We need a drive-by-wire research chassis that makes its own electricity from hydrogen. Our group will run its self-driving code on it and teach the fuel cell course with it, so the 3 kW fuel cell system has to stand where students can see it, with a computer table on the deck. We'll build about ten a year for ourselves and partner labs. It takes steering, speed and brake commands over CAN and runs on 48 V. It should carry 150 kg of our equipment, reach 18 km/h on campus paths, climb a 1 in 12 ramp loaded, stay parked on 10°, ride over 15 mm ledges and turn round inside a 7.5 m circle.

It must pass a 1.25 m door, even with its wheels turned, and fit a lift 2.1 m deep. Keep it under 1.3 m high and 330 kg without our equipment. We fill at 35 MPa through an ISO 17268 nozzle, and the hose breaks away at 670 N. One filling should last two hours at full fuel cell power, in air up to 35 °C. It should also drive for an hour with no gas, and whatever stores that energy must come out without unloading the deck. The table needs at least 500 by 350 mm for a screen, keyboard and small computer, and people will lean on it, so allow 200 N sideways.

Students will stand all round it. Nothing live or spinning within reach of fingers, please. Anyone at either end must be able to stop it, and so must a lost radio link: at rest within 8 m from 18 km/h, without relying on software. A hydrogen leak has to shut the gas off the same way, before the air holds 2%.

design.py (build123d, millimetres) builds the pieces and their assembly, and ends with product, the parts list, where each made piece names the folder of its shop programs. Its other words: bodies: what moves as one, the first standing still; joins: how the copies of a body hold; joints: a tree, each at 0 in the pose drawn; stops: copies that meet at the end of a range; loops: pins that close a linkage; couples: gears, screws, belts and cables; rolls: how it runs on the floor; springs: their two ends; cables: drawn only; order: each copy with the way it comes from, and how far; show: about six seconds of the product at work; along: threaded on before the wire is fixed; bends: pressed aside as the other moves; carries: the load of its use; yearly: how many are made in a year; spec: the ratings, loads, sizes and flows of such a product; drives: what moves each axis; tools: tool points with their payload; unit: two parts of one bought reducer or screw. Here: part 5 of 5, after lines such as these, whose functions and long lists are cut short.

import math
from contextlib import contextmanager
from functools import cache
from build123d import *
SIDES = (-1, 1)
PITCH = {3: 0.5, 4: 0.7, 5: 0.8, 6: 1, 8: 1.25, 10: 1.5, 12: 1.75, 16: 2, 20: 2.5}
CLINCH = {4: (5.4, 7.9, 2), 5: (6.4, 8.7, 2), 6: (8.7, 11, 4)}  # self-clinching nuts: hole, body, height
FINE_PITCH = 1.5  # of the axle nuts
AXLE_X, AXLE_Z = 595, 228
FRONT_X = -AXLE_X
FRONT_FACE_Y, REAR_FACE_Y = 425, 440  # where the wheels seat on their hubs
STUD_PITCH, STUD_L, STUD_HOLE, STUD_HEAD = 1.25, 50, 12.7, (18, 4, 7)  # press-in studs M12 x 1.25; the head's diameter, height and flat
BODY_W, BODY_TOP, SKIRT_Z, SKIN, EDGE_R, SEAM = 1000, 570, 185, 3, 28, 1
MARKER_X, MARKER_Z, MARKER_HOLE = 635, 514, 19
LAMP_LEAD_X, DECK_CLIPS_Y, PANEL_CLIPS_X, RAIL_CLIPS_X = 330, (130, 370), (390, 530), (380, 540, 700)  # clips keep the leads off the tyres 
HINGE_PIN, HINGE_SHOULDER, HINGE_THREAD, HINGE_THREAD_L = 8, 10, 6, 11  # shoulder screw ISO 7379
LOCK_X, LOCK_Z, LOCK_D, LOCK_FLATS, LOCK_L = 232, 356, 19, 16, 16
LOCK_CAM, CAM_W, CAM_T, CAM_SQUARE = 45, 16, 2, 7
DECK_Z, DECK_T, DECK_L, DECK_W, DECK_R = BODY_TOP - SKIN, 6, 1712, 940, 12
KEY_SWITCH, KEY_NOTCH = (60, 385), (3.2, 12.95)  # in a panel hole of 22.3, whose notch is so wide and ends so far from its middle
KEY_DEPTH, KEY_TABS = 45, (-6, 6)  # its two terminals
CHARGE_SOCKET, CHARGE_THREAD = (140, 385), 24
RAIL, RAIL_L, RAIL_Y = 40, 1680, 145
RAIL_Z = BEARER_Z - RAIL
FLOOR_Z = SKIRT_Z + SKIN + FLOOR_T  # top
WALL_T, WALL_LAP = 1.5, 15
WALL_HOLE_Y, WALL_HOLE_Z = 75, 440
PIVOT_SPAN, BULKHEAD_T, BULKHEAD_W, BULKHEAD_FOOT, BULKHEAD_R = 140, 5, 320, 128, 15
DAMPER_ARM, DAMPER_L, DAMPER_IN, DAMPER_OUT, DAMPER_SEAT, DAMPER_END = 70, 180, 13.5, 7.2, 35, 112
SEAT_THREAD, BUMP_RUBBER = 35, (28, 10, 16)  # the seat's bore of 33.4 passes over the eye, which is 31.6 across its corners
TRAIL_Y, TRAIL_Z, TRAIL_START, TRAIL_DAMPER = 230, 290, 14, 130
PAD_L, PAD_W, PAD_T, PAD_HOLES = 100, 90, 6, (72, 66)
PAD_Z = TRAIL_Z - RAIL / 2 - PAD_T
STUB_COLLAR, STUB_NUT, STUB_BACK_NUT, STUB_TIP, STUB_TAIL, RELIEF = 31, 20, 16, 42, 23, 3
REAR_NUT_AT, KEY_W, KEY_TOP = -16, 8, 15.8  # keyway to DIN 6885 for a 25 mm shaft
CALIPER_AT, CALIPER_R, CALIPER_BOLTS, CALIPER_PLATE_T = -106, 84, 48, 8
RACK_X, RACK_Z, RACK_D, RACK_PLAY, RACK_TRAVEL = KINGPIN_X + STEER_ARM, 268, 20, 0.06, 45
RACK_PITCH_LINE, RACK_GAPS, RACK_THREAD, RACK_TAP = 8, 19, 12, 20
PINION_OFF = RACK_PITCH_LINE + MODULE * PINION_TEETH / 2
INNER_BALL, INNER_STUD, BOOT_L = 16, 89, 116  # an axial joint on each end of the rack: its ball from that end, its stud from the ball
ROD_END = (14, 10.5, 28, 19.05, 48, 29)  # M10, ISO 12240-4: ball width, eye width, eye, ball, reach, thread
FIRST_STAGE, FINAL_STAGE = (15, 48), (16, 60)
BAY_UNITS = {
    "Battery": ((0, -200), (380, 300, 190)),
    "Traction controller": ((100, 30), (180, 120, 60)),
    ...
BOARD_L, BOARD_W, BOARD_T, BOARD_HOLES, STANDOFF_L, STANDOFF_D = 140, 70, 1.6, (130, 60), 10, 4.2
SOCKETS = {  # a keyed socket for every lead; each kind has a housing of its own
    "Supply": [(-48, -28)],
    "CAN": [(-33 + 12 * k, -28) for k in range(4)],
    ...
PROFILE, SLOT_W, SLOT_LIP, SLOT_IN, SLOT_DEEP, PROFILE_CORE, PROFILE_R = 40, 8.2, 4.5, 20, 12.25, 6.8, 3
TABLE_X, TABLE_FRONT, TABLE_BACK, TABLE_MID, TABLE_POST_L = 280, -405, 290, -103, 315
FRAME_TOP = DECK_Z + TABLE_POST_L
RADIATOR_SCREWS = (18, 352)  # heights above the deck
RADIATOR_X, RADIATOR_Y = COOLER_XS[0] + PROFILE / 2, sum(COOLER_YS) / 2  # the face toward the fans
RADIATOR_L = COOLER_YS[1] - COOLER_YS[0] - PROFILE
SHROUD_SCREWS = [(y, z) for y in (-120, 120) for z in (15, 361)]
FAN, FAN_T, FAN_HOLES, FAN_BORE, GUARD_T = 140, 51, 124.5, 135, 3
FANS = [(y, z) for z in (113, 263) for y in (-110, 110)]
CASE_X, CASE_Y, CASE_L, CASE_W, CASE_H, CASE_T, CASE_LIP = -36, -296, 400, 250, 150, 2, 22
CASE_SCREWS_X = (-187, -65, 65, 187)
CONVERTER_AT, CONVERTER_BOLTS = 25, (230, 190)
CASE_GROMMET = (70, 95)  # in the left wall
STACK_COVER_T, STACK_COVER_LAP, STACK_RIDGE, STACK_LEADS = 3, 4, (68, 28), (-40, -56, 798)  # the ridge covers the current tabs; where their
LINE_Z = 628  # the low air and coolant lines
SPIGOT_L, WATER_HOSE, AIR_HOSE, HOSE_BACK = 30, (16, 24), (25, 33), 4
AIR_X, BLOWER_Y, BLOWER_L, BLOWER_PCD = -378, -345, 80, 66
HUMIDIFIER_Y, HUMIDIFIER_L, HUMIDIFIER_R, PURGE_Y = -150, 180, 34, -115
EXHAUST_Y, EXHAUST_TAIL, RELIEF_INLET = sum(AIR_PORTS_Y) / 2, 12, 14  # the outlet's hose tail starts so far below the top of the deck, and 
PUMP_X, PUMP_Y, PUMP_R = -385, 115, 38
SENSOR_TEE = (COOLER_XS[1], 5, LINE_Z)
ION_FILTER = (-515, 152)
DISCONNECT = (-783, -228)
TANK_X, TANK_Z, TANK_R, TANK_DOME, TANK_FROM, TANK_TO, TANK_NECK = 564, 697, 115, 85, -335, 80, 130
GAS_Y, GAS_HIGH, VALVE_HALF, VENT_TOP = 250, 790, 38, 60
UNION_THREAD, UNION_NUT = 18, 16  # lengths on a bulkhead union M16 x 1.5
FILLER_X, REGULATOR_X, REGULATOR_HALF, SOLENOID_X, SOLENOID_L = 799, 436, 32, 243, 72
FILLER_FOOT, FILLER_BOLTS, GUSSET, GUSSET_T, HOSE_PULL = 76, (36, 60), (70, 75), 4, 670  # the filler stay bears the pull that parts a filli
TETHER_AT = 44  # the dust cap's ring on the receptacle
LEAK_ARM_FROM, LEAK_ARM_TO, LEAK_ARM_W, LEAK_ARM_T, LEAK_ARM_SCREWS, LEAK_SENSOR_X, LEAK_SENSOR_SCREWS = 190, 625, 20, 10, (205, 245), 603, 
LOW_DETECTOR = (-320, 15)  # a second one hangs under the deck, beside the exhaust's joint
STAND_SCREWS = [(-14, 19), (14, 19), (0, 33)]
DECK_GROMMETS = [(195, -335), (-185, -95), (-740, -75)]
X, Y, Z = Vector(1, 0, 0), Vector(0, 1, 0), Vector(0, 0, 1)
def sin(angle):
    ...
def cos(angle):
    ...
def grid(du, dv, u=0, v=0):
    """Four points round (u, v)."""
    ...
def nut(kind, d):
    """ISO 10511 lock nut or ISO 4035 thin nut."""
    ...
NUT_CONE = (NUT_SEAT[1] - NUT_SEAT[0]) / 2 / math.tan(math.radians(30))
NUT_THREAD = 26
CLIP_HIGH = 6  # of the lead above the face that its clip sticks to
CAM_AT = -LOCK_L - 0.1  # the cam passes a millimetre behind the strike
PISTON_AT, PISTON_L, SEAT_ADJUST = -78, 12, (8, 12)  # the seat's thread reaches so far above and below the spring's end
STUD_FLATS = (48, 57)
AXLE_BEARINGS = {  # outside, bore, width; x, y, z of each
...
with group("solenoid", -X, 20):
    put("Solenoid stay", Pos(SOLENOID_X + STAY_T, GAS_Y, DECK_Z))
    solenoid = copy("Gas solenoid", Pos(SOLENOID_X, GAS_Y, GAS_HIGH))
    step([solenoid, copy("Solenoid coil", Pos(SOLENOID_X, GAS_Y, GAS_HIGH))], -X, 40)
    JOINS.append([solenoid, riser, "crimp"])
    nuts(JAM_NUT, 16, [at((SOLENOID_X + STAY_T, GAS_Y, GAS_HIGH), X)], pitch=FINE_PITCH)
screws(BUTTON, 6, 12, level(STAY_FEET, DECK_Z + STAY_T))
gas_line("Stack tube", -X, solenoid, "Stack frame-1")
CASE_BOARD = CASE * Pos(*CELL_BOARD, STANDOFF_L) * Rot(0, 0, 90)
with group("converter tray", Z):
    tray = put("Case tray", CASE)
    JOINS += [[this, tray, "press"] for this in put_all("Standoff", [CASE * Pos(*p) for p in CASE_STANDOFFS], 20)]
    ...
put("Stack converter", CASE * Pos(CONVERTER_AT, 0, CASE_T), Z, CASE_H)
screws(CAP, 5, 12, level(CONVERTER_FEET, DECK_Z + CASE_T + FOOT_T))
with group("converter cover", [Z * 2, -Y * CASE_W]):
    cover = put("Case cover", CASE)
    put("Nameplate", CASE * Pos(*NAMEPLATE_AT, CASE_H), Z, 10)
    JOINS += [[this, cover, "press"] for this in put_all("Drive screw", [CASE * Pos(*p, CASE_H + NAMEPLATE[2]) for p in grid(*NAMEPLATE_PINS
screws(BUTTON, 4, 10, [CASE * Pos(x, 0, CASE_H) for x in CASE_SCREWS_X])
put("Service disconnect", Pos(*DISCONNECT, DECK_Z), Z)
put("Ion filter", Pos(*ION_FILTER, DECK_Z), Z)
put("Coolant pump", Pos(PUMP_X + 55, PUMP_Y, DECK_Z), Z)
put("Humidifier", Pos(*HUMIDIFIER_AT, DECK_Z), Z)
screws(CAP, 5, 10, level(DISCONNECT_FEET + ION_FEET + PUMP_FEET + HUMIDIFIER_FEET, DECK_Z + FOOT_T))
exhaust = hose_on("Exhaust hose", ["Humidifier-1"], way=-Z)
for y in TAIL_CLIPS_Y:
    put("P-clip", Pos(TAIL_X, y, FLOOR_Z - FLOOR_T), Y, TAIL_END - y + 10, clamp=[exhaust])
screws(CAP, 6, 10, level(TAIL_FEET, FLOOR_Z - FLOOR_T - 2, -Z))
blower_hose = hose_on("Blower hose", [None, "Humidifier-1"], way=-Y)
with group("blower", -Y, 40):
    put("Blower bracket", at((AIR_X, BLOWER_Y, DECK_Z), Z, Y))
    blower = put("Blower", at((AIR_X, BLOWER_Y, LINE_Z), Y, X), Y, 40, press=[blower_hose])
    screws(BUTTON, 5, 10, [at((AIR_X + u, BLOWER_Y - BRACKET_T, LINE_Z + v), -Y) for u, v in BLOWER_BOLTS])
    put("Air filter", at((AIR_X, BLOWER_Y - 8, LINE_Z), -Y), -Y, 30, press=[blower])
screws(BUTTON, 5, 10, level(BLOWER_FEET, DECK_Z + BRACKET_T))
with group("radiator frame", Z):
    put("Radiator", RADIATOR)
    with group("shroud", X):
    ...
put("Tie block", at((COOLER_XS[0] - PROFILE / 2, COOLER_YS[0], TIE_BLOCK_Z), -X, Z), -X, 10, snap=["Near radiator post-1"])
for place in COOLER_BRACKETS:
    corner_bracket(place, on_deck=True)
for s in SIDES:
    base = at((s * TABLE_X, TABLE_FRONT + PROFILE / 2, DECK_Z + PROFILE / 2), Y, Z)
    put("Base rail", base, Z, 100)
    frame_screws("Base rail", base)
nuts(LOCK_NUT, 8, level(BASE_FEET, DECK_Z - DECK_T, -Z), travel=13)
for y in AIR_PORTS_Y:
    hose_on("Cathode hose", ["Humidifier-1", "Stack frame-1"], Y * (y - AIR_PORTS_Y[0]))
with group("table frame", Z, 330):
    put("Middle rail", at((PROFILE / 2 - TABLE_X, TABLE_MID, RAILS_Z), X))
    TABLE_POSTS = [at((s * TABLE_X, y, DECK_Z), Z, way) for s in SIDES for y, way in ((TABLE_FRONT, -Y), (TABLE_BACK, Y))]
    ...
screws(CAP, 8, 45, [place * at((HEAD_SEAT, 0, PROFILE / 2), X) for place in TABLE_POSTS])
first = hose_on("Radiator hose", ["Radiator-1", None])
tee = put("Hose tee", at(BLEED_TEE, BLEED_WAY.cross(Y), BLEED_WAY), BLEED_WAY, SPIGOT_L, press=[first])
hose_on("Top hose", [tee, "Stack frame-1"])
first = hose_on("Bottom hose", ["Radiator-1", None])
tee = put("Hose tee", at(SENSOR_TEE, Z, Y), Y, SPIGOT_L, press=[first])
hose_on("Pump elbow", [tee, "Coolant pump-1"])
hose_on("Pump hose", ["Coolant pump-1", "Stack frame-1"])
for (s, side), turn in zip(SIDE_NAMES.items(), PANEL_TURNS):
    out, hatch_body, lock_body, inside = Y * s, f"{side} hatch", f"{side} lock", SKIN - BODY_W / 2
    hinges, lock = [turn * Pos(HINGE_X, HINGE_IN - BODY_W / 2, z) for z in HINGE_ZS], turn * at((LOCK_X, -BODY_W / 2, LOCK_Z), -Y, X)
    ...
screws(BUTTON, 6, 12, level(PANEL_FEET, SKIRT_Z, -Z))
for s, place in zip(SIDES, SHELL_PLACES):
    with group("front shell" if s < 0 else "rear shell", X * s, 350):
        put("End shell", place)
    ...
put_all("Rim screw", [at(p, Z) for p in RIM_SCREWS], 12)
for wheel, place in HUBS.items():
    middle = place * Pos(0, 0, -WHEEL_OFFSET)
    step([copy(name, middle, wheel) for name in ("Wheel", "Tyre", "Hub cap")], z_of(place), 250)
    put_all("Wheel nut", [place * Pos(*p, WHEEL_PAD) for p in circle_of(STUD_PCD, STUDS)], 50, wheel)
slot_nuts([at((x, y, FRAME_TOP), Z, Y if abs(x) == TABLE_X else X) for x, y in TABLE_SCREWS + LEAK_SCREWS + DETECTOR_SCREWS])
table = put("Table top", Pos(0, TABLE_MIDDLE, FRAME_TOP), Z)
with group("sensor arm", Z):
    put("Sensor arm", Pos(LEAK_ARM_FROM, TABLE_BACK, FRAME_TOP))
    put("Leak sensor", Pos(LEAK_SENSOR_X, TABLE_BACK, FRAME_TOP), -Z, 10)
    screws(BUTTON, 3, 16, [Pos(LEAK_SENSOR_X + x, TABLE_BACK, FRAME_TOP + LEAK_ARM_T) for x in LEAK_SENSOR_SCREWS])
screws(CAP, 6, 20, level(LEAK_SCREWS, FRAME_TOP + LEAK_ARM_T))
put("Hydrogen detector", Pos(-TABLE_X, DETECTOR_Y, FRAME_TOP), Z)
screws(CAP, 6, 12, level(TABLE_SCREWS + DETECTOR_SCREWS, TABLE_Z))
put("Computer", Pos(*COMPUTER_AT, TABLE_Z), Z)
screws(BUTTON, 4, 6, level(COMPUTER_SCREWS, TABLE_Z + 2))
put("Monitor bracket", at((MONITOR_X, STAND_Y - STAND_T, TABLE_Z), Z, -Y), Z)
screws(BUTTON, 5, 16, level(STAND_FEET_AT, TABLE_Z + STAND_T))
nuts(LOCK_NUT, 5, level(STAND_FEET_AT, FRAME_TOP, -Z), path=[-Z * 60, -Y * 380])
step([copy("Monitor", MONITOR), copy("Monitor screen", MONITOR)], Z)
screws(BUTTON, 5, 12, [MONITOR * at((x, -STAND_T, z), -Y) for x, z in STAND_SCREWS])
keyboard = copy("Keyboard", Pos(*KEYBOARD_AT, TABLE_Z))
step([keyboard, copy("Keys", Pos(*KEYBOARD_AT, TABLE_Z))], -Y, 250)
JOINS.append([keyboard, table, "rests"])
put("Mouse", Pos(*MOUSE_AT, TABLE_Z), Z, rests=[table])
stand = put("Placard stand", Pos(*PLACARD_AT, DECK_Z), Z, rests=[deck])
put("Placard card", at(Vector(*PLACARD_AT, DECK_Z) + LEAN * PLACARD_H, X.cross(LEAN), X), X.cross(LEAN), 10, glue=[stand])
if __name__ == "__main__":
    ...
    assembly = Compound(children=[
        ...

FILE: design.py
        *[place * nut("ISO10511", 12) for place in PLACES["Lock nut M12"]],  # Lock nut M12
        *[place * nut("ISO10511", 16) for place in PLACES["Lock nut M16x1.5"]],  # Lock nut M16x1.5
        *[place * nut("ISO10511", 20) for place in PLACES["Lock nut M20x1.5"]],  # Lock nut M20x1.5
        *[place * nut("ISO4035", 10) for place in PLACES["Thin nut M10"]],  # Thin nut M10
        *[place * nut("ISO4035", 12) for place in PLACES["Thin nut M12"]],  # Thin nut M12
        *[place * nut("ISO4035", 16) for place in PLACES["Thin nut M16x1.5"]],  # Thin nut M16x1.5
    ])


def made(material, finish, *names, **more):
    return {name: {"folder": name.lower().replace(" ", "_"), "material": material, "finish": finish, **more} for name in names}


def bought(name, finish, grams, material=None, threads=(), **more):
    return {"bought": name, "finish": finish, "grams": grams, **({"material": material} if material else {}), **({"threads": list(threads)} if threads else {}), **more}


def thread(d, start, way, length, male=False, pitch=None):
    return {"male": male, "d": d, "pitch": pitch or PITCH[d], "from": xyz(start), "to": xyz(Vector(start) + way * length)}


def flow(medium, bar, first, last, bore):
    """From the start of one line of points to the end of another."""
    return {"of": medium, "bar": bar, "in": xyz(first[0]), "out": xyz(last[-1]), "bore": bore}


WHITE, FRAME_BLACK, PLATE_GREY, BLACK, ORANGE = "#eef0f3 paint", "black paint", "#c3c7cd paint", "black plastic", "#e0531c plastic"
AXLE_UNIT = "rear axle with 12:1 gearbox and differential, brushless motor 48 V 1.5 kW, spring brake 16 N m with a latching hand release, and encoder"
SERVO_UNIT = "servo motor 48 V 200 W with spring brake 1.3 N m and 25:1 planetary reducer, flange 60"
DAMPER_UNIT = "damper for a coil spring, 180 between the eyes, with end stops, bump rubber and bushed eyes"
WHEEL_UNIT = "alloy wheel 12 x 7, 4 x 101.6, with tyre 215/35-12 and cap"
STACK_UNIT = "PEM fuel cell stack 3 kW, 60 cells, liquid cooled, with purge valve, and a cover over its tabs and their fuse of 100 A"
LOCK_UNIT, MARKER_UNIT, STOP_UNIT = "cam lock 19 x 16 with a square drive", "LED marker lamp 12 V 0.5 W, amber, M18", "emergency stop button 22 mm, 2 NC, 10 A"
FAN_UNIT, MONITOR_UNIT, KEYBOARD_UNIT, REGULATOR_UNIT = "fan 140 x 51 with brushless motor 12 V 12 W", "monitor 19 inch, 12 V 25 W, with tilt hinge", "USB keyboard, 104 keys", "two-stage hydrogen regulator 35 MPa to 60 kPa, with relief valve"
BALL_UNIT, ROD_END_UNIT = "spherical plain bearing 16 x 38 x 21, lined, ISO 12240-1 series K", "rod end M10, male, lined, ISO 12240-4"
AXIAL_UNIT, TRAIL_UNIT = "axial ball joint for a steering rack, M12, with its stud", "rubber bush 40 x 50 for a trailing arm, bonded to a steel sleeve 12 x 56"
VALVE_UNIT = "cylinder valve 35 MPa, coil 12 V 1 A, with check valve, pressure sensor, and thermal relief with a capped vent"
SOLENOID_UNIT, KEY_UNIT = "hydrogen solenoid valve 12 V 0.8 A, shut without current", "round key switch M22, off and on, 60 V 4 A, with two flat terminals"

PIECES = {
    **made("ABS", WHITE, "End shell"),
    **made("aluminium 5052-H32", WHITE, "Side panel", "Hatch", "Gooseneck", "Hinge lug", "Strike"),
    **made("aluminium 5052-H32", PLATE_GREY, "Deck", "Table top", "Case tray", "Case cover"),
    **made("aluminium 5052-H32", "aluminium", "Fan shroud", "Nameplate", "Blower bracket"),
    **made("aluminium 7075-T6", "aluminium", "Sensor arm"),
    **made("structural steel S355", "zinc steel", "Monitor bracket", "Filler stay", "Filler gusset", "Solenoid stay"),
    **made("mild steel S235", FRAME_BLACK, "Main rail", "Deck bearer", "Bay post", "Sill", "Cross tube", "Nose rail", "Nose spacer", "Bay floor", "Bay wall", "Bulkhead", "Damper lug", "Pivot lug",
           "Battery runner", "Battery keeper", "Splash guard", "Trailing arm", "Trailing eye", "Axle pad"),
    **made("structural steel S355", FRAME_BLACK, "Wishbone plate", "Ball cup", "Pivot tube", "Upright", "Steering arm", "Caliper bracket"),
    **made("stainless steel 303", "stainless steel", "Pivot shaft", "Ball spacer", "Tie spacer", "Bearing spacer"),
    **made("alloy steel 42CrMo4", "blackened steel", "Stub axle"),
    **made("steel C45", "blackened steel", "Rack", "Pinion"),
    **made("phosphor bronze", "bronze", "Rack bush"),
    **made("free-cutting steel 11SMnPb30", "zinc steel", "Tie rod"),
    **made("aluminium 7075-T6", "aluminium", "Front hub", "Rear hub"),
    **made("stainless steel 420", "stainless steel", "Brake disc"),
    **made("spring steel", "#b3261e paint", "Spring"),
    **made("aluminium 6061-T6", "aluminium", "Rack housing", "Saddle", "Neck block", "Neck cap"),
    **made("aluminium 6063-T6", "aluminium", *PROFILES),
    **made("stainless steel 304", "stainless steel", "Cylinder band", "Band sleeve", "Lock cam"),
    **made("rubber EPDM", "black rubber", "Saddle liner", "Band liner"),
    **made("stainless steel 316", "stainless steel", *GAS_TUBES),
    **made("acrylic", "clear", "Placard stand"),
    **made("card", "#1f7fd0 paint", "Placard card"),
    **made("FR4", "green plastic", "Controller board"),

    **{name: {"bought": f"{kind} M{d}x{length}", "finish": "zinc steel"} for name, (kind, d, length) in SCREWS.items()},
    **{name: {"bought": f"{kind} {size}"} for name, (kind, _, size) in NUTS.items()},
    "Wheel stud": bought("press-in wheel stud M12 x 1.25 x 50, class 10.9, knurl 12.7, with a clipped head", "zinc steel", 50, "steel", [thread(12, (0, 0, 13), Z, STUD_L - 13, True, STUD_PITCH)]),
    "Wheel nut": bought("closed wheel nut M12 x 1.25, 60 degree cone, 19 across flats", "chrome", 45, "steel", [thread(12, (0, 0, -NUT_CONE), Z, NUT_THREAD, pitch=STUD_PITCH)]),
    "Standoff": {"bought": f"STANDOFF M3x{STANDOFF_L}"},
    **{f"Clinch nut M{d}": {"bought": f"CLINCH M{d}"} for d in CLINCH},
    "Hinge washer": {"bought": "NYLON M8"},
    "Bearing inner ring": {"bought": "BEARING 6005"},
    "Bearing outer ring": {"bought": "BEARING 6005"},
    "Slot nut": bought("hammer nut for profile 40, slot 8, M6, steel", "zinc steel", 5, "steel", [thread(6, (0, 0, 2.2), -Z, 7.2)]),
    "Corner bracket": bought("corner bracket 38 x 38 for profile 40, die-cast", "aluminium", 35, "aluminium"),
    "Pivot bush": bought("flanged composite bush 14 x 16 x 12, PTFE lined", "bronze", 6, "steel"),
    "Pivot shim": bought("shim washer 8.4 x 24 x 1, stainless", "stainless steel", 3, "stainless steel"),
    "Trailing shim": bought("shim washer 12 x 24 x 1, stainless", "stainless steel", 3, "stainless steel"),
    "Trailing bush": bought(TRAIL_UNIT, "black rubber", 55, "rubber"),
    "Trailing sleeve": bought(TRAIL_UNIT, "zinc steel", 85, "steel"),
    "Axial joint": bought(AXIAL_UNIT, "blackened steel", 95, "steel", [thread(RACK_THREAD, (0, 0, 0), -Z, RACK_TAP - 4, male=True)]),
    "Axial joint stud": bought(AXIAL_UNIT, "blackened steel", 90, "steel", [thread(RACK_THREAD, (0, 0, INNER_STUD), -Z, INNER_STUD - STUD_FLATS[1], male=True)]),
    "Rack boot": bought("steering rack bellows 34 to 12, 116 long, for 90 of travel", "black rubber", 35, "rubber"),
    "Boot clip": bought("worm-drive hose clip 30 to 45, DIN 3017", "stainless steel", 18, "stainless steel"),
    "Hinge screw": bought("shoulder screw 8 x 10, M6, ISO 7379", "blackened steel", 11, "steel", [thread(HINGE_THREAD, (0, 0, 0), -Z, HINGE_THREAD_L, male=True)]),
    "Rim screw": bought("flanged button head screw M6 x 10, ISO 7380-2", "stainless steel", 4, "stainless steel", [thread(6, (0, 0, 0), -Z, 10, male=True)]),
    "Ball joint": bought(BALL_UNIT, "steel", 60, "steel"),
    "Ball joint ball": bought(BALL_UNIT, "steel", 52, "steel"),
    "Circlip": bought("bore circlip DIN 472 38 x 1.5, groove 40 x 1.6", "blackened steel", 4, "spring steel", flexible=True),
    "Tie rod end": bought(ROD_END_UNIT, "zinc steel", 54, "steel", [thread(10, (0, 0, -ROD_END[4]), Z, ROD_END[5], male=True)]),
    "Tie rod end ball": bought(ROD_END_UNIT, "steel", 18, "steel"),
    "Drive screw": bought("round head drive screw 2 x 3", "stainless steel", 0.2, "stainless steel"),
    "Tie block": bought("cable tie block for profile 40, slot 8", BLACK, 5, "PA6"),
    "P-clip": bought("rubber-lined P-clip 32, DIN 3016", "zinc steel", 22, "steel"),
    **{name: bought(f"rubber grommet 40 for a panel of {panel}", "black rubber", grams, "rubber") for name, panel, grams in (("Deck grommet", DECK_T, 7), ("Bulkhead grommet", BULKHEAD_T, 6), ("Wall grommet", WALL_T, 4), ("Case grommet", CASE_T, 4))},
    "Cable clip": bought("self-adhesive cable clip 19 x 19, for leads to 6", BLACK, 1, "PA6"),

    "Wheel": bought(WHEEL_UNIT, "chrome", 3800, "aluminium", inside="black paint"),
    "Tyre": bought(WHEEL_UNIT, "black rubber", 4400, "rubber"),
    "Hub cap": bought(WHEEL_UNIT, "chrome", 40, "ABS"),
    "Caliper": bought("floating hydraulic brake caliper, with pads", "black paint", 620, "aluminium", [thread(8, (-CALIPER_R, s * CALIPER_BOLTS / 2, 0), Z, 18) for s in SIDES]),

    "Damper body": bought(DAMPER_UNIT, "black paint", 430, "steel"),
    "Damper rod": bought(DAMPER_UNIT, "chrome", 280, "steel", [thread(SEAT_THREAD, (0, 0, DAMPER_SEAT - DAMPER_L + SEAT_ADJUST[0]), -Z, sum(SEAT_ADJUST), True, FINE_PITCH)]),
    "Bump rubber": bought(DAMPER_UNIT, "black rubber", 9, "rubber"),
    "Eye bush": bought(DAMPER_UNIT, "black rubber", 3, "rubber"),
    "Eye sleeve": bought(DAMPER_UNIT, "zinc steel", 12, "steel"),
    "Spring seat": bought("threaded spring seat M35 x 1.5", "aluminium", 32, "aluminium", [thread(SEAT_THREAD, (0, 0, 4), -Z, 10, pitch=FINE_PITCH)]),
    "Servo case": bought(SERVO_UNIT, "black paint", 2500, "steel"),
    "Servo shaft": bought(SERVO_UNIT, "steel", 110, "steel"),
    "Magnet plug": bought("press-in magnet holder 14 for an angle sensor", "stainless steel", 20, "stainless steel"),
    "Angle sensor": bought("magnetic absolute angle sensor 12 V, CAN", BLACK, 90, "aluminium"),
    "Axle case": bought(AXLE_UNIT, "aluminium", 6800, "aluminium", [thread(10, (*p, PAD_Z - AXLE_Z), -Z, 18) for s in SIDES for p in grid(*PAD_HOLES, 0, s * TRAIL_Y)]),
    "Differential": bought(AXLE_UNIT, "steel", 2600, "steel"),
    "Countershaft": bought(AXLE_UNIT, "steel", 950, "steel"),
    **{name: bought(AXLE_UNIT, "steel", grams, "steel", [thread(STUB_NUT, (0, 0, REAR_NUT_AT - 2), Z, 29, True, FINE_PITCH)]) for name, grams in (("Short half shaft", 1450), ("Long half shaft", 2050))},
    **{name: bought(AXLE_UNIT, "steel", grams, "steel") for name, grams in zip(AXLE_BEARINGS, (130, 150, 45))},
    "Motor housing": bought(AXLE_UNIT, "black paint", 1900, "aluminium"),
    "Motor stator": bought(AXLE_UNIT, "copper", 4600, "steel"),
    "Motor rotor": bought(AXLE_UNIT, "steel", 3000, "steel"),
    "Parking brake": bought(AXLE_UNIT, "blackened steel", 2750, "steel"),
    "Motor encoder": bought(AXLE_UNIT, BLACK, 90, "ABS"),

    "Battery": bought("LiFePO4 battery 48 V 50 Ah, with protection, balancing, thermistor and a keyed plug", "#2b2e33 paint", 23000, "steel"),
    "Traction controller": bought("motor controller 48 V, 40 A rated, 120 A peak, CAN, with brake output", "aluminium", 1700, "aluminium"),
    "Steering drive": bought("servo drive 48 V, 6 A rated, 18 A peak, CAN, with brake output", "black paint", 450, "aluminium"),
    "Auxiliary converter": bought("DC converter 48 V to 12 V 40 A, with fused outputs and an enable input", "aluminium", 520, "aluminium"),
    "Main fuse": bought("fuse 150 A 80 V in its holder", BLACK, 110, "PA6"),
    "Converter fuse": bought("fuse 80 A 80 V in its holder", BLACK, 110, "PA6"),
    "Branch fuses": bought("fuse block 58 V with a minus bar, and fuses of 15, 30, 20 and 10 A", BLACK, 190, "PA6"),
    "Contactor": bought("contactor 200 A with precharge, coil 12 V 0.4 A", BLACK, 400, "PA6"),
    "Brake actuator": bought("electric brake actuator 12 V 8 A, CAN, with master cylinder, pressure sensor, and a spring that closes the front discs with 93 N m each, held back by a magnet 12 V 0.5 A or a latching hand release", "aluminium", 2200, "aluminium"),
    "Radio receiver": bought("remote control receiver 12 V, CAN, with a stop contact of 3 A that opens on command or when the link is lost", BLACK, 45, "ABS"),
    "Service disconnect": bought("manual service disconnect 200 A, with an interlock contact that opens first", "#b8401c plastic", 480, "PA6"),
    "Key switch": bought(KEY_UNIT, BLACK, 30, "PA6", [thread(22, (0, 0, -2), -Z, 14, True, FINE_PITCH)]),
    "Key": bought(KEY_UNIT, "chrome", 24, "zinc"),
    "Key switch nut": bought("panel nut M22 x 1.5", BLACK, 2.5, "PA6", [thread(22, (0, 0, 0), Z, 5, pitch=FINE_PITCH)]),
    "Charge socket": bought("two-pole charging socket 60 V 30 A, keyed and touch-proof, M24, with its cap", BLACK, 35, "PA6", [thread(CHARGE_THREAD, (0, 0, 0), -Z, 18, True, FINE_PITCH)]),
    "Charge nut": bought("panel nut M24 x 1.5", BLACK, 3, "PA6", [thread(CHARGE_THREAD, (0, 0, 0), Z, 5, pitch=FINE_PITCH)]),

    "Stack frame": bought(STACK_UNIT, "aluminium", 6000, "aluminium"),
    "Stack cells": bought(STACK_UNIT, "#35373b paint", 11000, "graphite"),
    "Stack cover": bought(STACK_UNIT, BLACK, 750, "PC"),
    "Stack collector": bought(STACK_UNIT, "copper", 500, "copper"),
    "Stack converter": bought("buck-boost converter 30 to 60 V in, 54 V 60 A out, CAN, with input contactor, output fuse 80 A and cooling fan", "aluminium", 4200, "aluminium",
                              [thread(4, (x - CONVERTER_AT, 0, CASE_H - 2 * CASE_T), -Z, 10) for x in CASE_SCREWS_X[1:3]]),
    "Power plug": bought("two-pole power connector 100 A, angled, with its M20 socket", ORANGE, 120, "PA6", [thread(20, (0, 0, 0), -Z, 14, True, FINE_PITCH)]),
    "Plug nut": bought("panel nut M20 x 1.5", "brass", 8, "brass", [thread(20, (0, 0, 0), Z, 5, pitch=FINE_PITCH)]),
    "Radiator": bought("aluminium radiator 405 x 400 x 40, with pressure cap", "aluminium", 3200, "aluminium",
                       [thread(8, (-PROFILE / 2, s * RADIATOR_L / 2, z), -Y * s, 22) for s in SIDES for z in RADIATOR_SCREWS] + [thread(5, (0, *p), -X, 10) for p in SHROUD_SCREWS]),
    "Fan frame": bought(FAN_UNIT, BLACK, 330, "PBT"),
    "Fan rotor": bought(FAN_UNIT, BLACK, 120, "PBT"),
    "Fan guard": bought("wire finger guard for a fan 140", "chrome", 55, "steel"),
    "Coolant pump": bought("coolant pump 12 V 24 W, 15 l/min", BLACK, 900, "PPS"),
    "Ion filter": bought("ion exchange cartridge for coolant, on its foot", BLACK, 300, "PP"),
    "Hose tee": bought("hose tee 16 mm with temperature sensor", "stainless steel", 130, "stainless steel"),
    "Humidifier": bought("membrane humidifier for 3 kW, with an exhaust tail of 25", BLACK, 900, "PPS"),
    "Blower": bought("air blower 48 V 250 W with its driver, CAN", BLACK, 1100, "aluminium", [thread(5, (u, -v, 0), Z, 10) for u, v in BLOWER_BOLTS]),
    "Air filter": bought("cone air filter with a rubber neck of 32", "#202124 plastic", 130, "rubber"),
    **{name: bought(f"silicone {'coolant' if size == WATER_HOSE else 'air'} hose {size[0]} x {size[1]}, {name.lower()}", "#2a2fb8 plastic", round(0.3 * sum((Vector(b) - Vector(a)).length for a, b in zip(points, points[1:]))), "silicone") for name, (size, _, points) in HOSES.items()},
    "Water clip": bought("worm-drive hose clip 16 to 27, DIN 3017", "stainless steel", 14, "stainless steel"),
    "Air clip": bought("worm-drive hose clip 25 to 40, DIN 3017", "stainless steel", 17, "stainless steel"),

    "Cylinder": bought("hydrogen cylinder 20 l, 35 MPa, carbon fibre wound", "#111216 paint", 9500, "carbon fibre", [thread(18, (0, 0, TANK_TO - TANK_FROM + TANK_NECK), -Z, 30, pitch=FINE_PITCH)]),
    "Cylinder valve": bought(VALVE_UNIT, "stainless steel", 900, "stainless steel", [thread(18, (0, VALVE_Y, 0), -Y, 24, True, FINE_PITCH)]),
    "Relief vent": bought(VALVE_UNIT, "brass", 35, "brass"),
    "Regulator": bought(REGULATOR_UNIT, "brass", 380, "brass"),
    "Regulator handle": bought(REGULATOR_UNIT, BLACK, 20, "PA6"),
    "Gas solenoid": bought(SOLENOID_UNIT, "stainless steel", 340, "stainless steel", [thread(16, (0, 0, 0), X, UNION_THREAD, True, FINE_PITCH)]),
    "Solenoid coil": bought(SOLENOID_UNIT, BLACK, 90, "PA6"),
    "Filling receptacle": bought("hydrogen filling receptacle 35 MPa, with check valve", "stainless steel", 290, "stainless steel", [thread(16, (0, 0, 0), -X, UNION_THREAD, True, FINE_PITCH)]),
    "Dust cap": bought("rubber dust cap for a filling receptacle", "black rubber", 12, "rubber"),
    "Tether ring": bought("rubber ring for a dust cap's tether", "black rubber", 1, "rubber"),
    "Leak sensor": bought("hydrogen leak sensor 12 V, with a contact of 3 A that opens at 1%", BLACK, 20, "PA6", [thread(3, (x, 0, 0), -Z, 8) for x in LEAK_SENSOR_SCREWS]),
    "Hydrogen detector": bought("hydrogen detector 12 V, with a contact of 3 A that opens at 1%", "#3a3d44 plastic", 140, "ABS"),

    "Computer": bought("fanless computer 12 V 40 W, with CAN port", "black paint", 1000, "aluminium"),
    "Monitor": bought(MONITOR_UNIT, BLACK, 2100, "ABS", [thread(5, (x, 0, z), Y, 10) for x, z in STAND_SCREWS]),
    "Monitor screen": bought(MONITOR_UNIT, "#3d4262 plastic", 700, "glass"),
    "Keyboard": bought(KEYBOARD_UNIT, "#c9ccd1 plastic", 380, "ABS"),
    "Keys": bought(KEYBOARD_UNIT, BLACK, 170, "ABS"),
    "Mouse": bought("wireless mouse", "#c9ccd1 plastic", 85, "ABS"),

    "Lock barrel": bought(LOCK_UNIT, "chrome", 22, "zinc", [thread(LOCK_D, (0, 0, 0), -Z, LOCK_L, True, 1)]),
    "Lock plug": bought(LOCK_UNIT, "chrome", 16, "zinc", [thread(5, (0, 0, CAM_AT - CAM_T), Z, 8)]),
    "Lock ring": bought("panel nut M19 x 1", "zinc steel", 4, "steel", [thread(LOCK_D, (0, 0, 0), Z, 3, pitch=1)]),
    "Marker body": bought(MARKER_UNIT, BLACK, 10, "ABS", [thread(18, (0, 0, 0), -Z, 20, True, 1)]),
    "Marker lens": bought(MARKER_UNIT, "#b5502a plastic", 2, "PC"),
    "Marker nut": bought("panel nut M18 x 1", BLACK, 2, "PA6", [thread(18, (0, 0, 0), Z, 4, pitch=1)]),
    "Stop body": bought(STOP_UNIT, "yellow plastic", 35, "PA6", [thread(22, (0, 0, 0), -Z, 14, True, 1)]),
    "Stop head": bought(STOP_UNIT, "red plastic", 15, "PA6"),
    "Stop nut": bought("panel nut M22 x 1", BLACK, 2, "PA6", [thread(22, (0, 0, 0), Z, 5, pitch=1)]),
}


# Brake, bypass, purge and relief hoses and the dust cap's tether stand among the cables
CABLES = []
POWER, RED, LEAD = "#e0531c rubber", "red rubber", "black rubber"


def cable(d, finish, *corners):
    """A lead through rounded corners; a body's name among them says what carries those that follow."""
    body, points = "frame", []
    for corner in corners:
        if isinstance(corner, str):
            body = corner
        else:
            points.append((body, Vector(corner)))
    legs = [b - a for (_, a), (_, b) in zip(points, points[1:])]
    through = [[points[0][0], xyz(points[0][1]), xyz(legs[0].normalized())]]
    for (body, point), before, after in zip(points[1:], legs, legs[1:]):
        back = 3.4 * d * math.tan(math.radians(before.get_angle(after)) / 2)
        through += [[body, xyz(point + leg.normalized() * s * back), xyz(leg.normalized())] for s, leg in zip(SIDES, (before, after))]
    CABLES.append({"d": d, "finish": finish, "through": through + [[points[-1][0], xyz(points[-1][1]), xyz(legs[-1].normalized())]]})


def up(point, height):
    """A terminal and the corner above it."""
    return Vector(point), Vector(*tuple(point)[:2], height)


def down(point, height):
    return up(point, height)[::-1]


def socket(board_place, kind, k=0):
    return (board_place * Pos(*SOCKETS[kind][k], BOARD_T)).position


def stud(name, k):
    """One of the five terminals on a finned unit."""
    (x, y), (length, width, height) = BAY_UNITS[name]
    return Vector(x + length / 2 - 14, y + k * width / 5, FLOOR_Z + height + 6)


def wall(s, hole, dy, dz, out=300):
    """Corners before and behind a grommet in the bay's front or rear wall."""
    return [(s * x, hole * WALL_HOLE_Y + dy, WALL_HOLE_Z + dz) for x in (185, out)]


def deck_way(k, dx, dy, low, high):
    x, y = DECK_GROMMETS[k]
    return (x + dx, y + dy, low), (x + dx, y + dy, high)


def case_way(kind, k, slot, out):
    """From a socket of the fuel cell board out through the case's grommet, in one of eighteen places round its middle."""
    y, z = CASE_Y + CASE_GROMMET[0] + 12 * cos(20 * slot), DECK_Z + CASE_GROMMET[1] + 12 * sin(20 * slot)
    return *up(socket(CASE_BOARD, kind, k), z), (-218, y, z), (out, y, z)


def far_edge(d, x, y, z):
    """Past the stack, and along the deck behind the table's posts."""
    return (x, -150, z), (x + 14, 240, z), (-170, y, DECK_Z + d / 2), (470, y, DECK_Z + d / 2)


def branch(s, name):
    """An input (s = 1) or output (s = -1) of the branch fuses."""
    (x, y), (_, _, height) = BAY_UNITS["Branch fuses"]
    return Vector(x + s * BRANCH_STUDS[0], y + (BRANCHES.index(name) - 2) * BRANCH_STUDS[1], FLOOR_Z + height)


BATTERY_PLUS, BATTERY_MINUS, FUSE_IN, FUSE_OUT = (62, -275, 422), (88, -275, 422), (15, 135, 221), (65, 135, 221)
CONTACTOR_IN, CONTACTOR_OUT = (146, 150, 251), (174, 150, 251)
BUS_PLUS, BUS_MINUS = stud("Traction controller", 2), stud("Traction controller", 1)
DISCONNECT_Y = DISCONNECT[1] + 35  # its face with the terminals

# 48 V
cable(10, POWER, BATTERY_PLUS, (62, -200, 422), *down(FUSE_IN, 422))
cable(10, POWER, *up(FUSE_OUT, 444), (-100, -82, 444), *deck_way(2, -7, -7, 444, 606), (-795, -135, 606), (-795, DISCONNECT_Y, 606))
cable(10, POWER, *up(CONTACTOR_IN, 444), (-90, -68, 444), *deck_way(2, 7, 7, 444, 624), (-771, -135, 624), (-771, DISCONNECT_Y, 624))
cable(10, POWER, *up(CONTACTOR_OUT, 310), *down(BUS_PLUS, 310))
cable(10, POWER, BATTERY_MINUS, (88, -200, 422), (130, 54, 422), (130, 54, 360), *down(BUS_MINUS, 310))
for k, (dy, dz) in zip((-2, -1, 0), ((-9, -4), (0, 8), (9, -4))):  # motor phases
    cable(8, POWER, *up(stud("Traction controller", k), 330), *up((150, dy, 380), WALL_HOLE_Z + dz), (300, dy, WALL_HOLE_Z + dz), (430, 54 + 16 * k, 340), "axle", (580, 54 + 16 * k, 380), (670, 54 + 16 * k, 380))
cable(8, POWER, (143, 154, 247), *down((125, 215, 221), 255))  # to the converter's fuse
cable(8, POWER, *up((175, 215, 221), 480), (130, -335, 480), *deck_way(0, -5, 0, 480, 596), *down((209, -260, 631), 596))  # from the converter
cable(8, POWER, BUS_MINUS + Vector(4, 0, -2), *up((210, 54, 255), 470), *deck_way(0, 5, 0, 470, 598), *down((219, -260, 631), 598))
cable(8, POWER, *up((219, -201, 631), 590), (235, -125, 590), (235, -125, STACK_LEADS[2]), (235, *STACK_LEADS[1:]), (185, *STACK_LEADS[1:]))  # from the stack
cable(8, POWER, *up((209, -201, 631), 590), (195, -135, 590), (195, -135, STACK_LEADS[2]), (STACK_LEADS[0], -135, STACK_LEADS[2]), STACK_LEADS, (-100, *STACK_LEADS[1:]))
for y, lug_y in ((-265, -270), (-255, -258), (-206, -234), (-196, -222)):  # from the sockets to the converter's terminals
    cable(8, POWER, (150, y, 667), (134, y, 667), (105, lug_y, 642), (89, lug_y, 642))
cable(6, RED, (141, 150, 247), (110, 150, 247), (85, 171, 255), *down(branch(1, "Auxiliary"), 255))  # ahead of the contactor
cable(5, RED, BUS_PLUS - Vector(4, 0, 2), BUS_PLUS - Vector(30, 0, 2), (100, 100, 280), *down(branch(1, "Steering"), 280))  # behind it
cable(6, LEAD, BUS_MINUS - Vector(4, 0, 2), BUS_MINUS - Vector(30, 0, 2), (110, 90, 295), *down(branch(1, "Minus bar"), 295))
cable(6, LEAD, *up(branch(-1, "Auxiliary"), 275), *down(stud("Auxiliary converter", -1), 275))
cable(8, LEAD, *up(branch(-1, "Charger"), 490), *down((*CHARGE_SOCKET, DECK_Z - 30), 490))
cable(6, LEAD, *up(branch(-1, "Steering"), 290), *down(stud("Steering drive", 2), 290))
cable(4, LEAD, (-783, DISCONNECT_Y, 590), (-783, -150, 590), *deck_way(2, 7, -7, 453, 590)[::-1], (-690, -75, 453), (-150, -75, 453), *down((KEY_SWITCH[0], KEY_SWITCH[1] + KEY_TABS[0], DECK_Z - KEY_DEPTH), 470))  # interlock
cable(4, LEAD, *up((KEY_SWITCH[0], KEY_SWITCH[1] + KEY_TABS[1], DECK_Z - KEY_DEPTH), 440), *down(stud("Auxiliary converter", -2), 440))  # enable
cable(8, LEAD, *up(stud("Steering drive", 0), 445), (-150, 0, 445), (RACK_X + PINION_OFF + 40, 0, 445))  # servo: phases, brake and encoder
cable(5, LEAD, *up(stud("Steering drive", -1), 432), (-150, 0, 432), (-300, 0, 432), (-300, 0, 227), (RACK_X + PINION_OFF + 26, 0, 227))  # angle sensor
cable(5, LEAD, (150, 90, 240), (150, 110, 240), (150, 110, 436), *wall(1, 1, -9, -4), (440, 150, 345), "axle", (600, 150, 400), *down((698, 150, 373), 400))  # parking brake
cable(5, LEAD, (135, 90, 240), (135, 112, 240), (135, 112, 445), *wall(1, 1, -8, 5), (440, 170, 355), "axle", (600, 188, 390), *down((698, 188, 334), 390))  # encoder and thermistor

# 12 V and CAN in the chassis
cable(6, LEAD, *up(stud("Auxiliary converter", 2), 270), *down(socket(BAY_BOARD, "Supply"), 270))
cable(4, LEAD, *up(socket(BAY_BOARD, "CAN", 0), 255), (-205, 170, 255), (-205, 10, 255), (-205, 10, 215), (-190, 10, 215))
cable(4, LEAD, (-60, 10, 215), (-30, 10, 215), (-30, 45, 215), (10, 45, 215))
cable(6, LEAD, *up(stud("Auxiliary converter", 1), 300), *down((110, 290, 263), 300))  # brake actuator
cable(4, LEAD, (60, 90, 215), (60, 108, 215), (102, 108, 215), (102, 255, 215))
cable(4, LEAD, *up(socket(BAY_BOARD, "CAN", 1), 240), *down((-47, 345, 207), 240))  # receiver
cable(4, LEAD, *up(socket(BAY_BOARD, "Output 1", 0), 262), (-40, 256, 262), (95, 195, 238), (120, 190, 225), (141, 170.5, 225))  # contactor's coil
cable(4, LEAD, (150, 176, 225), (150, 238, 225), (115, 238, 225), (115, 255, 225))  # from the coil's terminals to the magnet of the front brakes' spring
cable(5, LEAD, *up(socket(BAY_BOARD, "Stop loop", 2), 449), (-140, 76, 449), (-735, 76, 449), (-785, 0, 469), (-841, 0, 469))  # stop buttons
cable(5, LEAD, *up(socket(BAY_BOARD, "Stop loop", 1), 456), (140, 76, 449), (280, 76, 449), *[(x, RAIL_Y - RAIL / 2 - CLIP_HIGH, RAIL_Z + RAIL / 2) for x in (350, 740)], (790, 0, 469), (841, 0, 469))
cable(4, LEAD, *up(socket(BAY_BOARD, "Stop loop", 0), 420), (-150, 10, 436), (-275, 10, 436), (-275, LOW_DETECTOR[1], 520), (LOW_DETECTOR[0] + 23, LOW_DETECTOR[1], 520))  # detector under the deck
cable(4, LEAD, *up(socket(BAY_BOARD, "Loop head"), 232), *down((-33, 340, 207), 232))  # the receiver's stop contact
for k, (s, side) in enumerate(grid(2, 2)):  # marker lamps
    cable(3, LEAD, *up(socket(BAY_BOARD, "Output 2", k), 431), (s * 140, side * 82, 431), (s * LAMP_LEAD_X, side * 82, 431),
          *[(s * LAMP_LEAD_X, side * y, DECK_Z - DECK_T - CLIP_HIGH) for y in (82, 430)], *[(s * x, side * (BODY_W / 2 - SKIN - CLIP_HIGH), MARKER_Z) for x in (LAMP_LEAD_X, 570)],
          (s * 600, side * 455, MARKER_Z), (s * MARKER_X, side * 455, MARKER_Z), (s * MARKER_X, side * 480.2, 513.6))

# Brake hoses
for (s, side), port in zip(SIDE_NAMES.items(), (274, 306)):
    front, rear = FRONT_FACE_Y + CALIPER_AT - 10, REAR_FACE_Y + CALIPER_AT - 10
    cable(6, LEAD, *up((28, port, 243), 400), (-130, s * 73, 431), (-745, s * 73, 431), (-780, s * 100, 300), f"{side} knuckle", (FRONT_X - 104, s * 220, AXLE_Z), (FRONT_X - 104, s * front, AXLE_Z))
    cable(6, LEAD, *up((42, port, 243), 400), (130, s * 84, 441), (300, s * 84, 441), (380, s * 110, 300), "axle", (AXLE_X - 104, s * 170, AXLE_Z), (AXLE_X - 104, s * rear, AXLE_Z))

# On the deck
CASE_HOLE = (CASE_Y + CASE_GROMMET[0], DECK_Z + CASE_GROMMET[1])
cable(8, LEAD, *up(stud("Auxiliary converter", 0), 480), *deck_way(1, -7, 0, 480, 600), (-270, -150, CASE_HOLE[1]), (-270, *CASE_HOLE), (-190, *CASE_HOLE), *down(socket(CASE_BOARD, "Supply"), CASE_HOLE[1]))
cable(5, LEAD, *case_way("CAN", 0, 0, -256), (-256, -140, 662), *deck_way(1, 0, -9, 470, 620)[::-1], *down(socket(BAY_BOARD, "CAN", 2), 470))
cable(4, LEAD, *case_way("Loop head", 0, 11, -268), (-268, -140, 655), *deck_way(1, -7, 9, 462, 612)[::-1], *down(socket(BAY_BOARD, "Output 1", 1), 462))  # the vehicle's stop loop feeds the fuel cell's
cable(6, LEAD, *up(branch(-1, "Blower"), 460), *deck_way(1, 8, -3, 460, 690), (-320, -150, 690), (-330, -290, 690), *down((AIR_X, -290, 661), 690))
cable(6, LEAD, *up(stud("Auxiliary converter", 2) + Vector(-3, 0, -1), 450), *deck_way(1, 3, 9, 450, 800), (-182, -20, 830), (-182, -20, 910), (-182, -50, 910))  # computer
cable(4, LEAD, *up(socket(CASE_BOARD, "CAN", 2), 645), *down((-95, -326, 625), 645))  # converter
for k, (y, z) in enumerate(FANS):  # fans
    inner = RADIATOR_Y + y - math.copysign(FAN / 2, y)
    cable(3, LEAD, *case_way("Output 2", k, 7 + k, -420), (-440, -100, 700 + 5 * k), (-580, RADIATOR_Y, DECK_Z + z), (-580, inner, DECK_Z + z))
cable(5, LEAD, *case_way("Output 3", 0, 2, -320), (-320, 115, 690), (-320, 115, 657))  # pump
cable(3, LEAD, *case_way("Sensor", 2, 3, -440), *down((SENSOR_TEE[0], SENSOR_TEE[1], 653), 690))  # coolant temperatures
cable(3, LEAD, *case_way("Sensor", 1, 6, -335), (-335, 120, 700), (-440, 150, 800), (-473, 150, 880), (-476, 150, 920))
cable(4, LEAD, *case_way("Stop loop", 0, 12, -312), (-312, -150, 720), (-345, -20, 800), (-360, 0, 870), (-335, 12, 915), (-303, 12, 915))  # detector
cable(5, LEAD, *case_way("Output 1", 0, 14, -258), (-258, -150, 706), (-240, 200, 706), (150, 215, 720), (150, 225, 834), *down((SOLENOID_X - 24, GAS_Y, GAS_HIGH + 22), 834))  # solenoid valve
cable(5, LEAD, *case_way("Output 1", 1, 16, -262), *far_edge(5, -262, 338, 680), (TANK_X, 360, 600), (TANK_X, 360, TANK_Z), (TANK_X, 316, TANK_Z))  # cylinder valve
cable(3, LEAD, *case_way("Sensor", 0, 17, -250), *far_edge(3, -250, 326, 672), *down((TANK_X, GAS_Y, TANK_Z - 44), 590))  # cylinder pressure
cable(3, LEAD, *case_way("CAN", 1, 13, -300), (-300, -270, 676), *down((AIR_X, -275, 661), 676))  # blower
cable(3, LEAD, *case_way("CAN", 3, 1, -250), (-250, -150, 720), (-200, -20, 830), (-200, -20, 910), (-200, -50, 910))  # computer
cable(4, LEAD, *case_way("Output 4", 0, 15, -280), (-280, -150, 690), (-225, 150, 690), (242, 150, 710), *down((242, 60, 667), 710))  # purge valve
cable(5, LEAD, *case_way("Stop loop", 1, 4.5, -266), *far_edge(5, -266, 332, 696), (630, 332, 600), (634, TABLE_BACK, 740), (634, TABLE_BACK, 790), (610, TABLE_BACK, 805))  # leak sensor: a loop,
cable(12, LEAD, (610, TABLE_BACK, 748), (610, TABLE_BACK, 805))  # its plug,
cable(6, LEAD, (610, TABLE_BACK, 805), (610, TABLE_BACK, FRAME_TOP - 9))  # and its own lead
cable(8, LEAD, *up((PUMP_OUT, PUMP_Y, LINE_Z + PUMP_R), 715), (-430, ION_FILTER[1], 672), (-480, ION_FILTER[1], 672))  # bypass through the ion filter
cable(8, LEAD, *up((-543, ION_FILTER[1], 698), 730), (-528, 5, 730), (-528, 5, LINE_Z), (-490.5, 5, LINE_Z))
cable(8, LEAD, (246, 60, 635), (292, 60, 635), (292, -155, 615), (-215, -155, 615), (-300, PURGE_Y, LINE_Z), (AIR_X + HUMIDIFIER_R - 3, PURGE_Y, LINE_Z))  # purge hose: the exhaust air thins its hydrogen
cable(8, LEAD, (REGULATOR_X, GAS_Y + 25, TANK_Z), (REGULATOR_X, 318, TANK_Z), *[(x, 318, DECK_Z + 4) for x in (REGULATOR_X, -440)],
      *[(x, EXHAUST_Y, DECK_Z + RELIEF_INLET) for x in (-440, AIR_X - 24)])  # the regulator's relief blows into the exhaust
cable(5, LEAD, (-81, -105, 905), (-45, -105, 905), (-45, -120, 931))  # monitor
cable(3, LEAD, (-100, -160, 905), (-100, -178, 905), (-70, -178, 892), (-70, -197, 892))  # keyboard
cable(3, LEAD, *[(FILLER_X + x, GAS_Y, TANK_Z - drop) for x, drop in ((TETHER_AT + 1.5, 14.5), (40, 46), (77, 69), (107, 38), (87, 14))])  # the dust cap's tether

FAN_NAMES = [f"fan {k}" for k in range(1, len(FANS) + 1)]

product = {
    "name": "Hydrogen fuel cell teaching vehicle on a drive-by-wire chassis",
    "yearly": 10,
    "pieces": PIECES,

    "bodies": BODIES,
    # The axial joints, and the screws of pivots, ball joints, discs, calipers, axle pads, steering gear, neck cap, bands, hinges and locks, are set with thread locker
    "joins": JOINS,
    "joints": JOINTS,
    "loops": LOOPS,
    "stops": STOPS,
    "springs": SPRINGS,
    "bends": BENDS,
    "couples": [
        {"follows": "rack", "drive": "steering", "ratio": -STEER_RATIO, "between": ["Rack-1", "Pinion-1"]},
        {"follows": "near rear wheel", "drive": "traction", "ratio": 1, "between": ["Short half shaft-1", "Differential-1"], "unit": True},
        {"follows": "far rear wheel", "drive": "traction", "ratio": 1, "between": ["Long half shaft-1", "Differential-1"], "unit": True},
        {"follows": "countershaft", "drive": "traction", "ratio": -FINAL_STAGE[1] / FINAL_STAGE[0], "between": ["Countershaft-1", "Differential-1"], "unit": True},
        {"follows": "rotor", "drive": "countershaft", "ratio": -FIRST_STAGE[1] / FIRST_STAGE[0], "between": ["Motor rotor-1", "Countershaft-1"], "unit": True},
    ],
    "rolls": {"along": [-1, 0, 0], "wheels": [[wheel, f"Tyre-{k}"] for k, wheel in enumerate(HUBS, 1)], "driven_by": "near rear wheel"},
    "drives": [
        {"joint": "traction", "by": ["Motor stator-1", "Motor rotor-1"], "rated": 52, "peak": 164, "speed": 1500, "brake": True},  # 4.8 and 15 N m, 12:1, 91% efficient
        {"joint": "steering", "by": ["Servo case-1", "Servo shaft-1"], "rated": 15, "peak": 45, "speed": 320, "brake": True},  # without current its brake holds 32 N m at the pinion
        *[{"joint": name, "by": [f"Fan frame-{k}", f"Fan rotor-{k}"], "rated": 0.027, "peak": 0.05, "speed": 18000, "brake": False} for k, name in enumerate(FAN_NAMES, 1)],
    ],
    "tools": [{"on": "Deck-1", "at": [0, 0, DECK_Z], "payload_kg": 150}],
    "carries": [{"on": ["Deck-1"], "newtons": 1500}],
    # 48 V: battery 50 Ah -> fuse 150 A -> service disconnect -> contactor 200 A -> bus, in 25 mm2.
    #   The stack (3 kW, 40 V, 75 A, fuse 100 A under its cover) feeds the contactor's input through its converter (60 A), in 16 mm2 with a fuse of 80 A at each end.
    #   The charging socket reaches the same point through a branch fuse of 30 A, so that a 20 A charger fills the battery with the key off.
    #   Traction motor (35 A, 110 A peak): traction controller (40 A, 120 A peak), three phases of 16 mm2. Its brake (0.7 A), encoder and thermistor: the same controller, in two leads.
    #   Steering servo (5 A, 15 A peak) and its brake (0.2 A): steering drive (6 A, 18 A peak) behind a branch fuse of 20 A, one hybrid cable; the angle sensor's lead goes to that drive.
    #   Blower (5 A): its own driver, behind a branch fuse of 10 A. Every branch returns to the minus bar.
    # 12 V, 40 A: auxiliary converter, ahead of the contactor behind a branch fuse of 15 A, with fused outputs to both boards, the brake actuator (8 A) and the computer with its monitor (5.5 A).
    #   Its enable input is wired through the key switch and the disconnect's interlock. Either one takes the 12 V away: the gas valves shut, and the contactor and the stack converter's own drop out.
    #   Vehicle board: output 1 contactor coil (0.4 A), with the magnet of the front brakes' spring (0.5 A) on the same terminals, and the feed of the other board's stop loop, output 2 marker lamps (0.2 A); the rest are spare.
    #     CAN to the radio receiver, steering drive, traction controller, brake actuator and the other board.
    #   Fuel cell board: output 1 cylinder valve and gas solenoid (1.8 A), 2 fans (4 A), 3 pump (2 A), 4 purge valve (0.5 A); inputs cylinder pressure and two coolant temperatures.
    #     CAN to the stack's converter, the blower and the computer.
    # On each board four stop loop sockets lie in series and feed output 1, without the program. Each also gives 12 V and ground to its sensor.
    #   The first, the loop's head, is a JST XA and the others are XH, so that a lead which feeds the loop can't be plugged in behind a detector.
    #   Vehicle board: the receiver's stop contact at the head, the detector under the deck and both stop buttons. Any of them drops the contactor and the front brakes' magnet, so that all three spring brakes close, and shuts the gas valves.
    #   Fuel cell board: the feed from the vehicle's loop at the head, the detector above the stack and the leak sensor, each of which shuts the gas valves; a bridge plug closes the spare socket
    # A black lead has all the cores that its unit needs, and is drawn to one of its terminals
    # Every lead of a board ends in a keyed JST plug that passes through the grommets; the leads of lamps and stop buttons part at in-line plugs behind the shells
    "cables": CABLES,
    "order": STEPS[0],
    "show": [
        {"move": {"traction": 200, **{name: 720 for name in FAN_NAMES}}, "seconds": 1.5},
        {"move": {"steering": 140}, "seconds": 0.8},
        {"move": {"steering": -140}, "seconds": 1.2},
        {"move": {"steering": 0, "traction": 0, **{name: 1440 for name in FAN_NAMES}}, "seconds": 1.5},
        {"move": {"near lock": 90}, "seconds": 0.3},
        {"move": {"near hatch": 90}, "seconds": 1},
    ],
    "spec": {
        "size": [1855, 1014, 1151], "grams": 280000, "volts": 48, "watts": 3000,
        "flows": [  # from one bought unit to the next; what lies inside them is left out
            *[flow("hydrogen", bar, GAS_TUBES[name][2], GAS_TUBES[name][2], bore) for name, bar, bore in (("Filling tube", 350, 2.5), ("Supply tube", 350, 2.5), ("Riser tube", 0.6, 2.5), ("Stack tube", 0.6, 6))],
            *[flow(medium, bar, HOSES[first][2], HOSES[last][2], bore) for medium, bar, first, last, bore in (
                ("water", 1, "Radiator hose", "Top hose", 10), ("water", 1, "Bottom hose", "Pump elbow", 10), ("water", 1, "Pump hose", "Pump hose", 10),
                ("air", 0.3, "Blower hose", "Blower hose", 20), ("air", 0.3, "Cathode hose", "Cathode hose", 20), ("air", 0.05, "Exhaust hose", "Exhaust hose", 20))],
        ],
        "loads": [{"on": "Filling receptacle-1", "newtons": HOSE_PULL, "way": [1, 0, 0], "at": [FILLER_X + 60, GAS_Y, TANK_Z]}],
    },
}
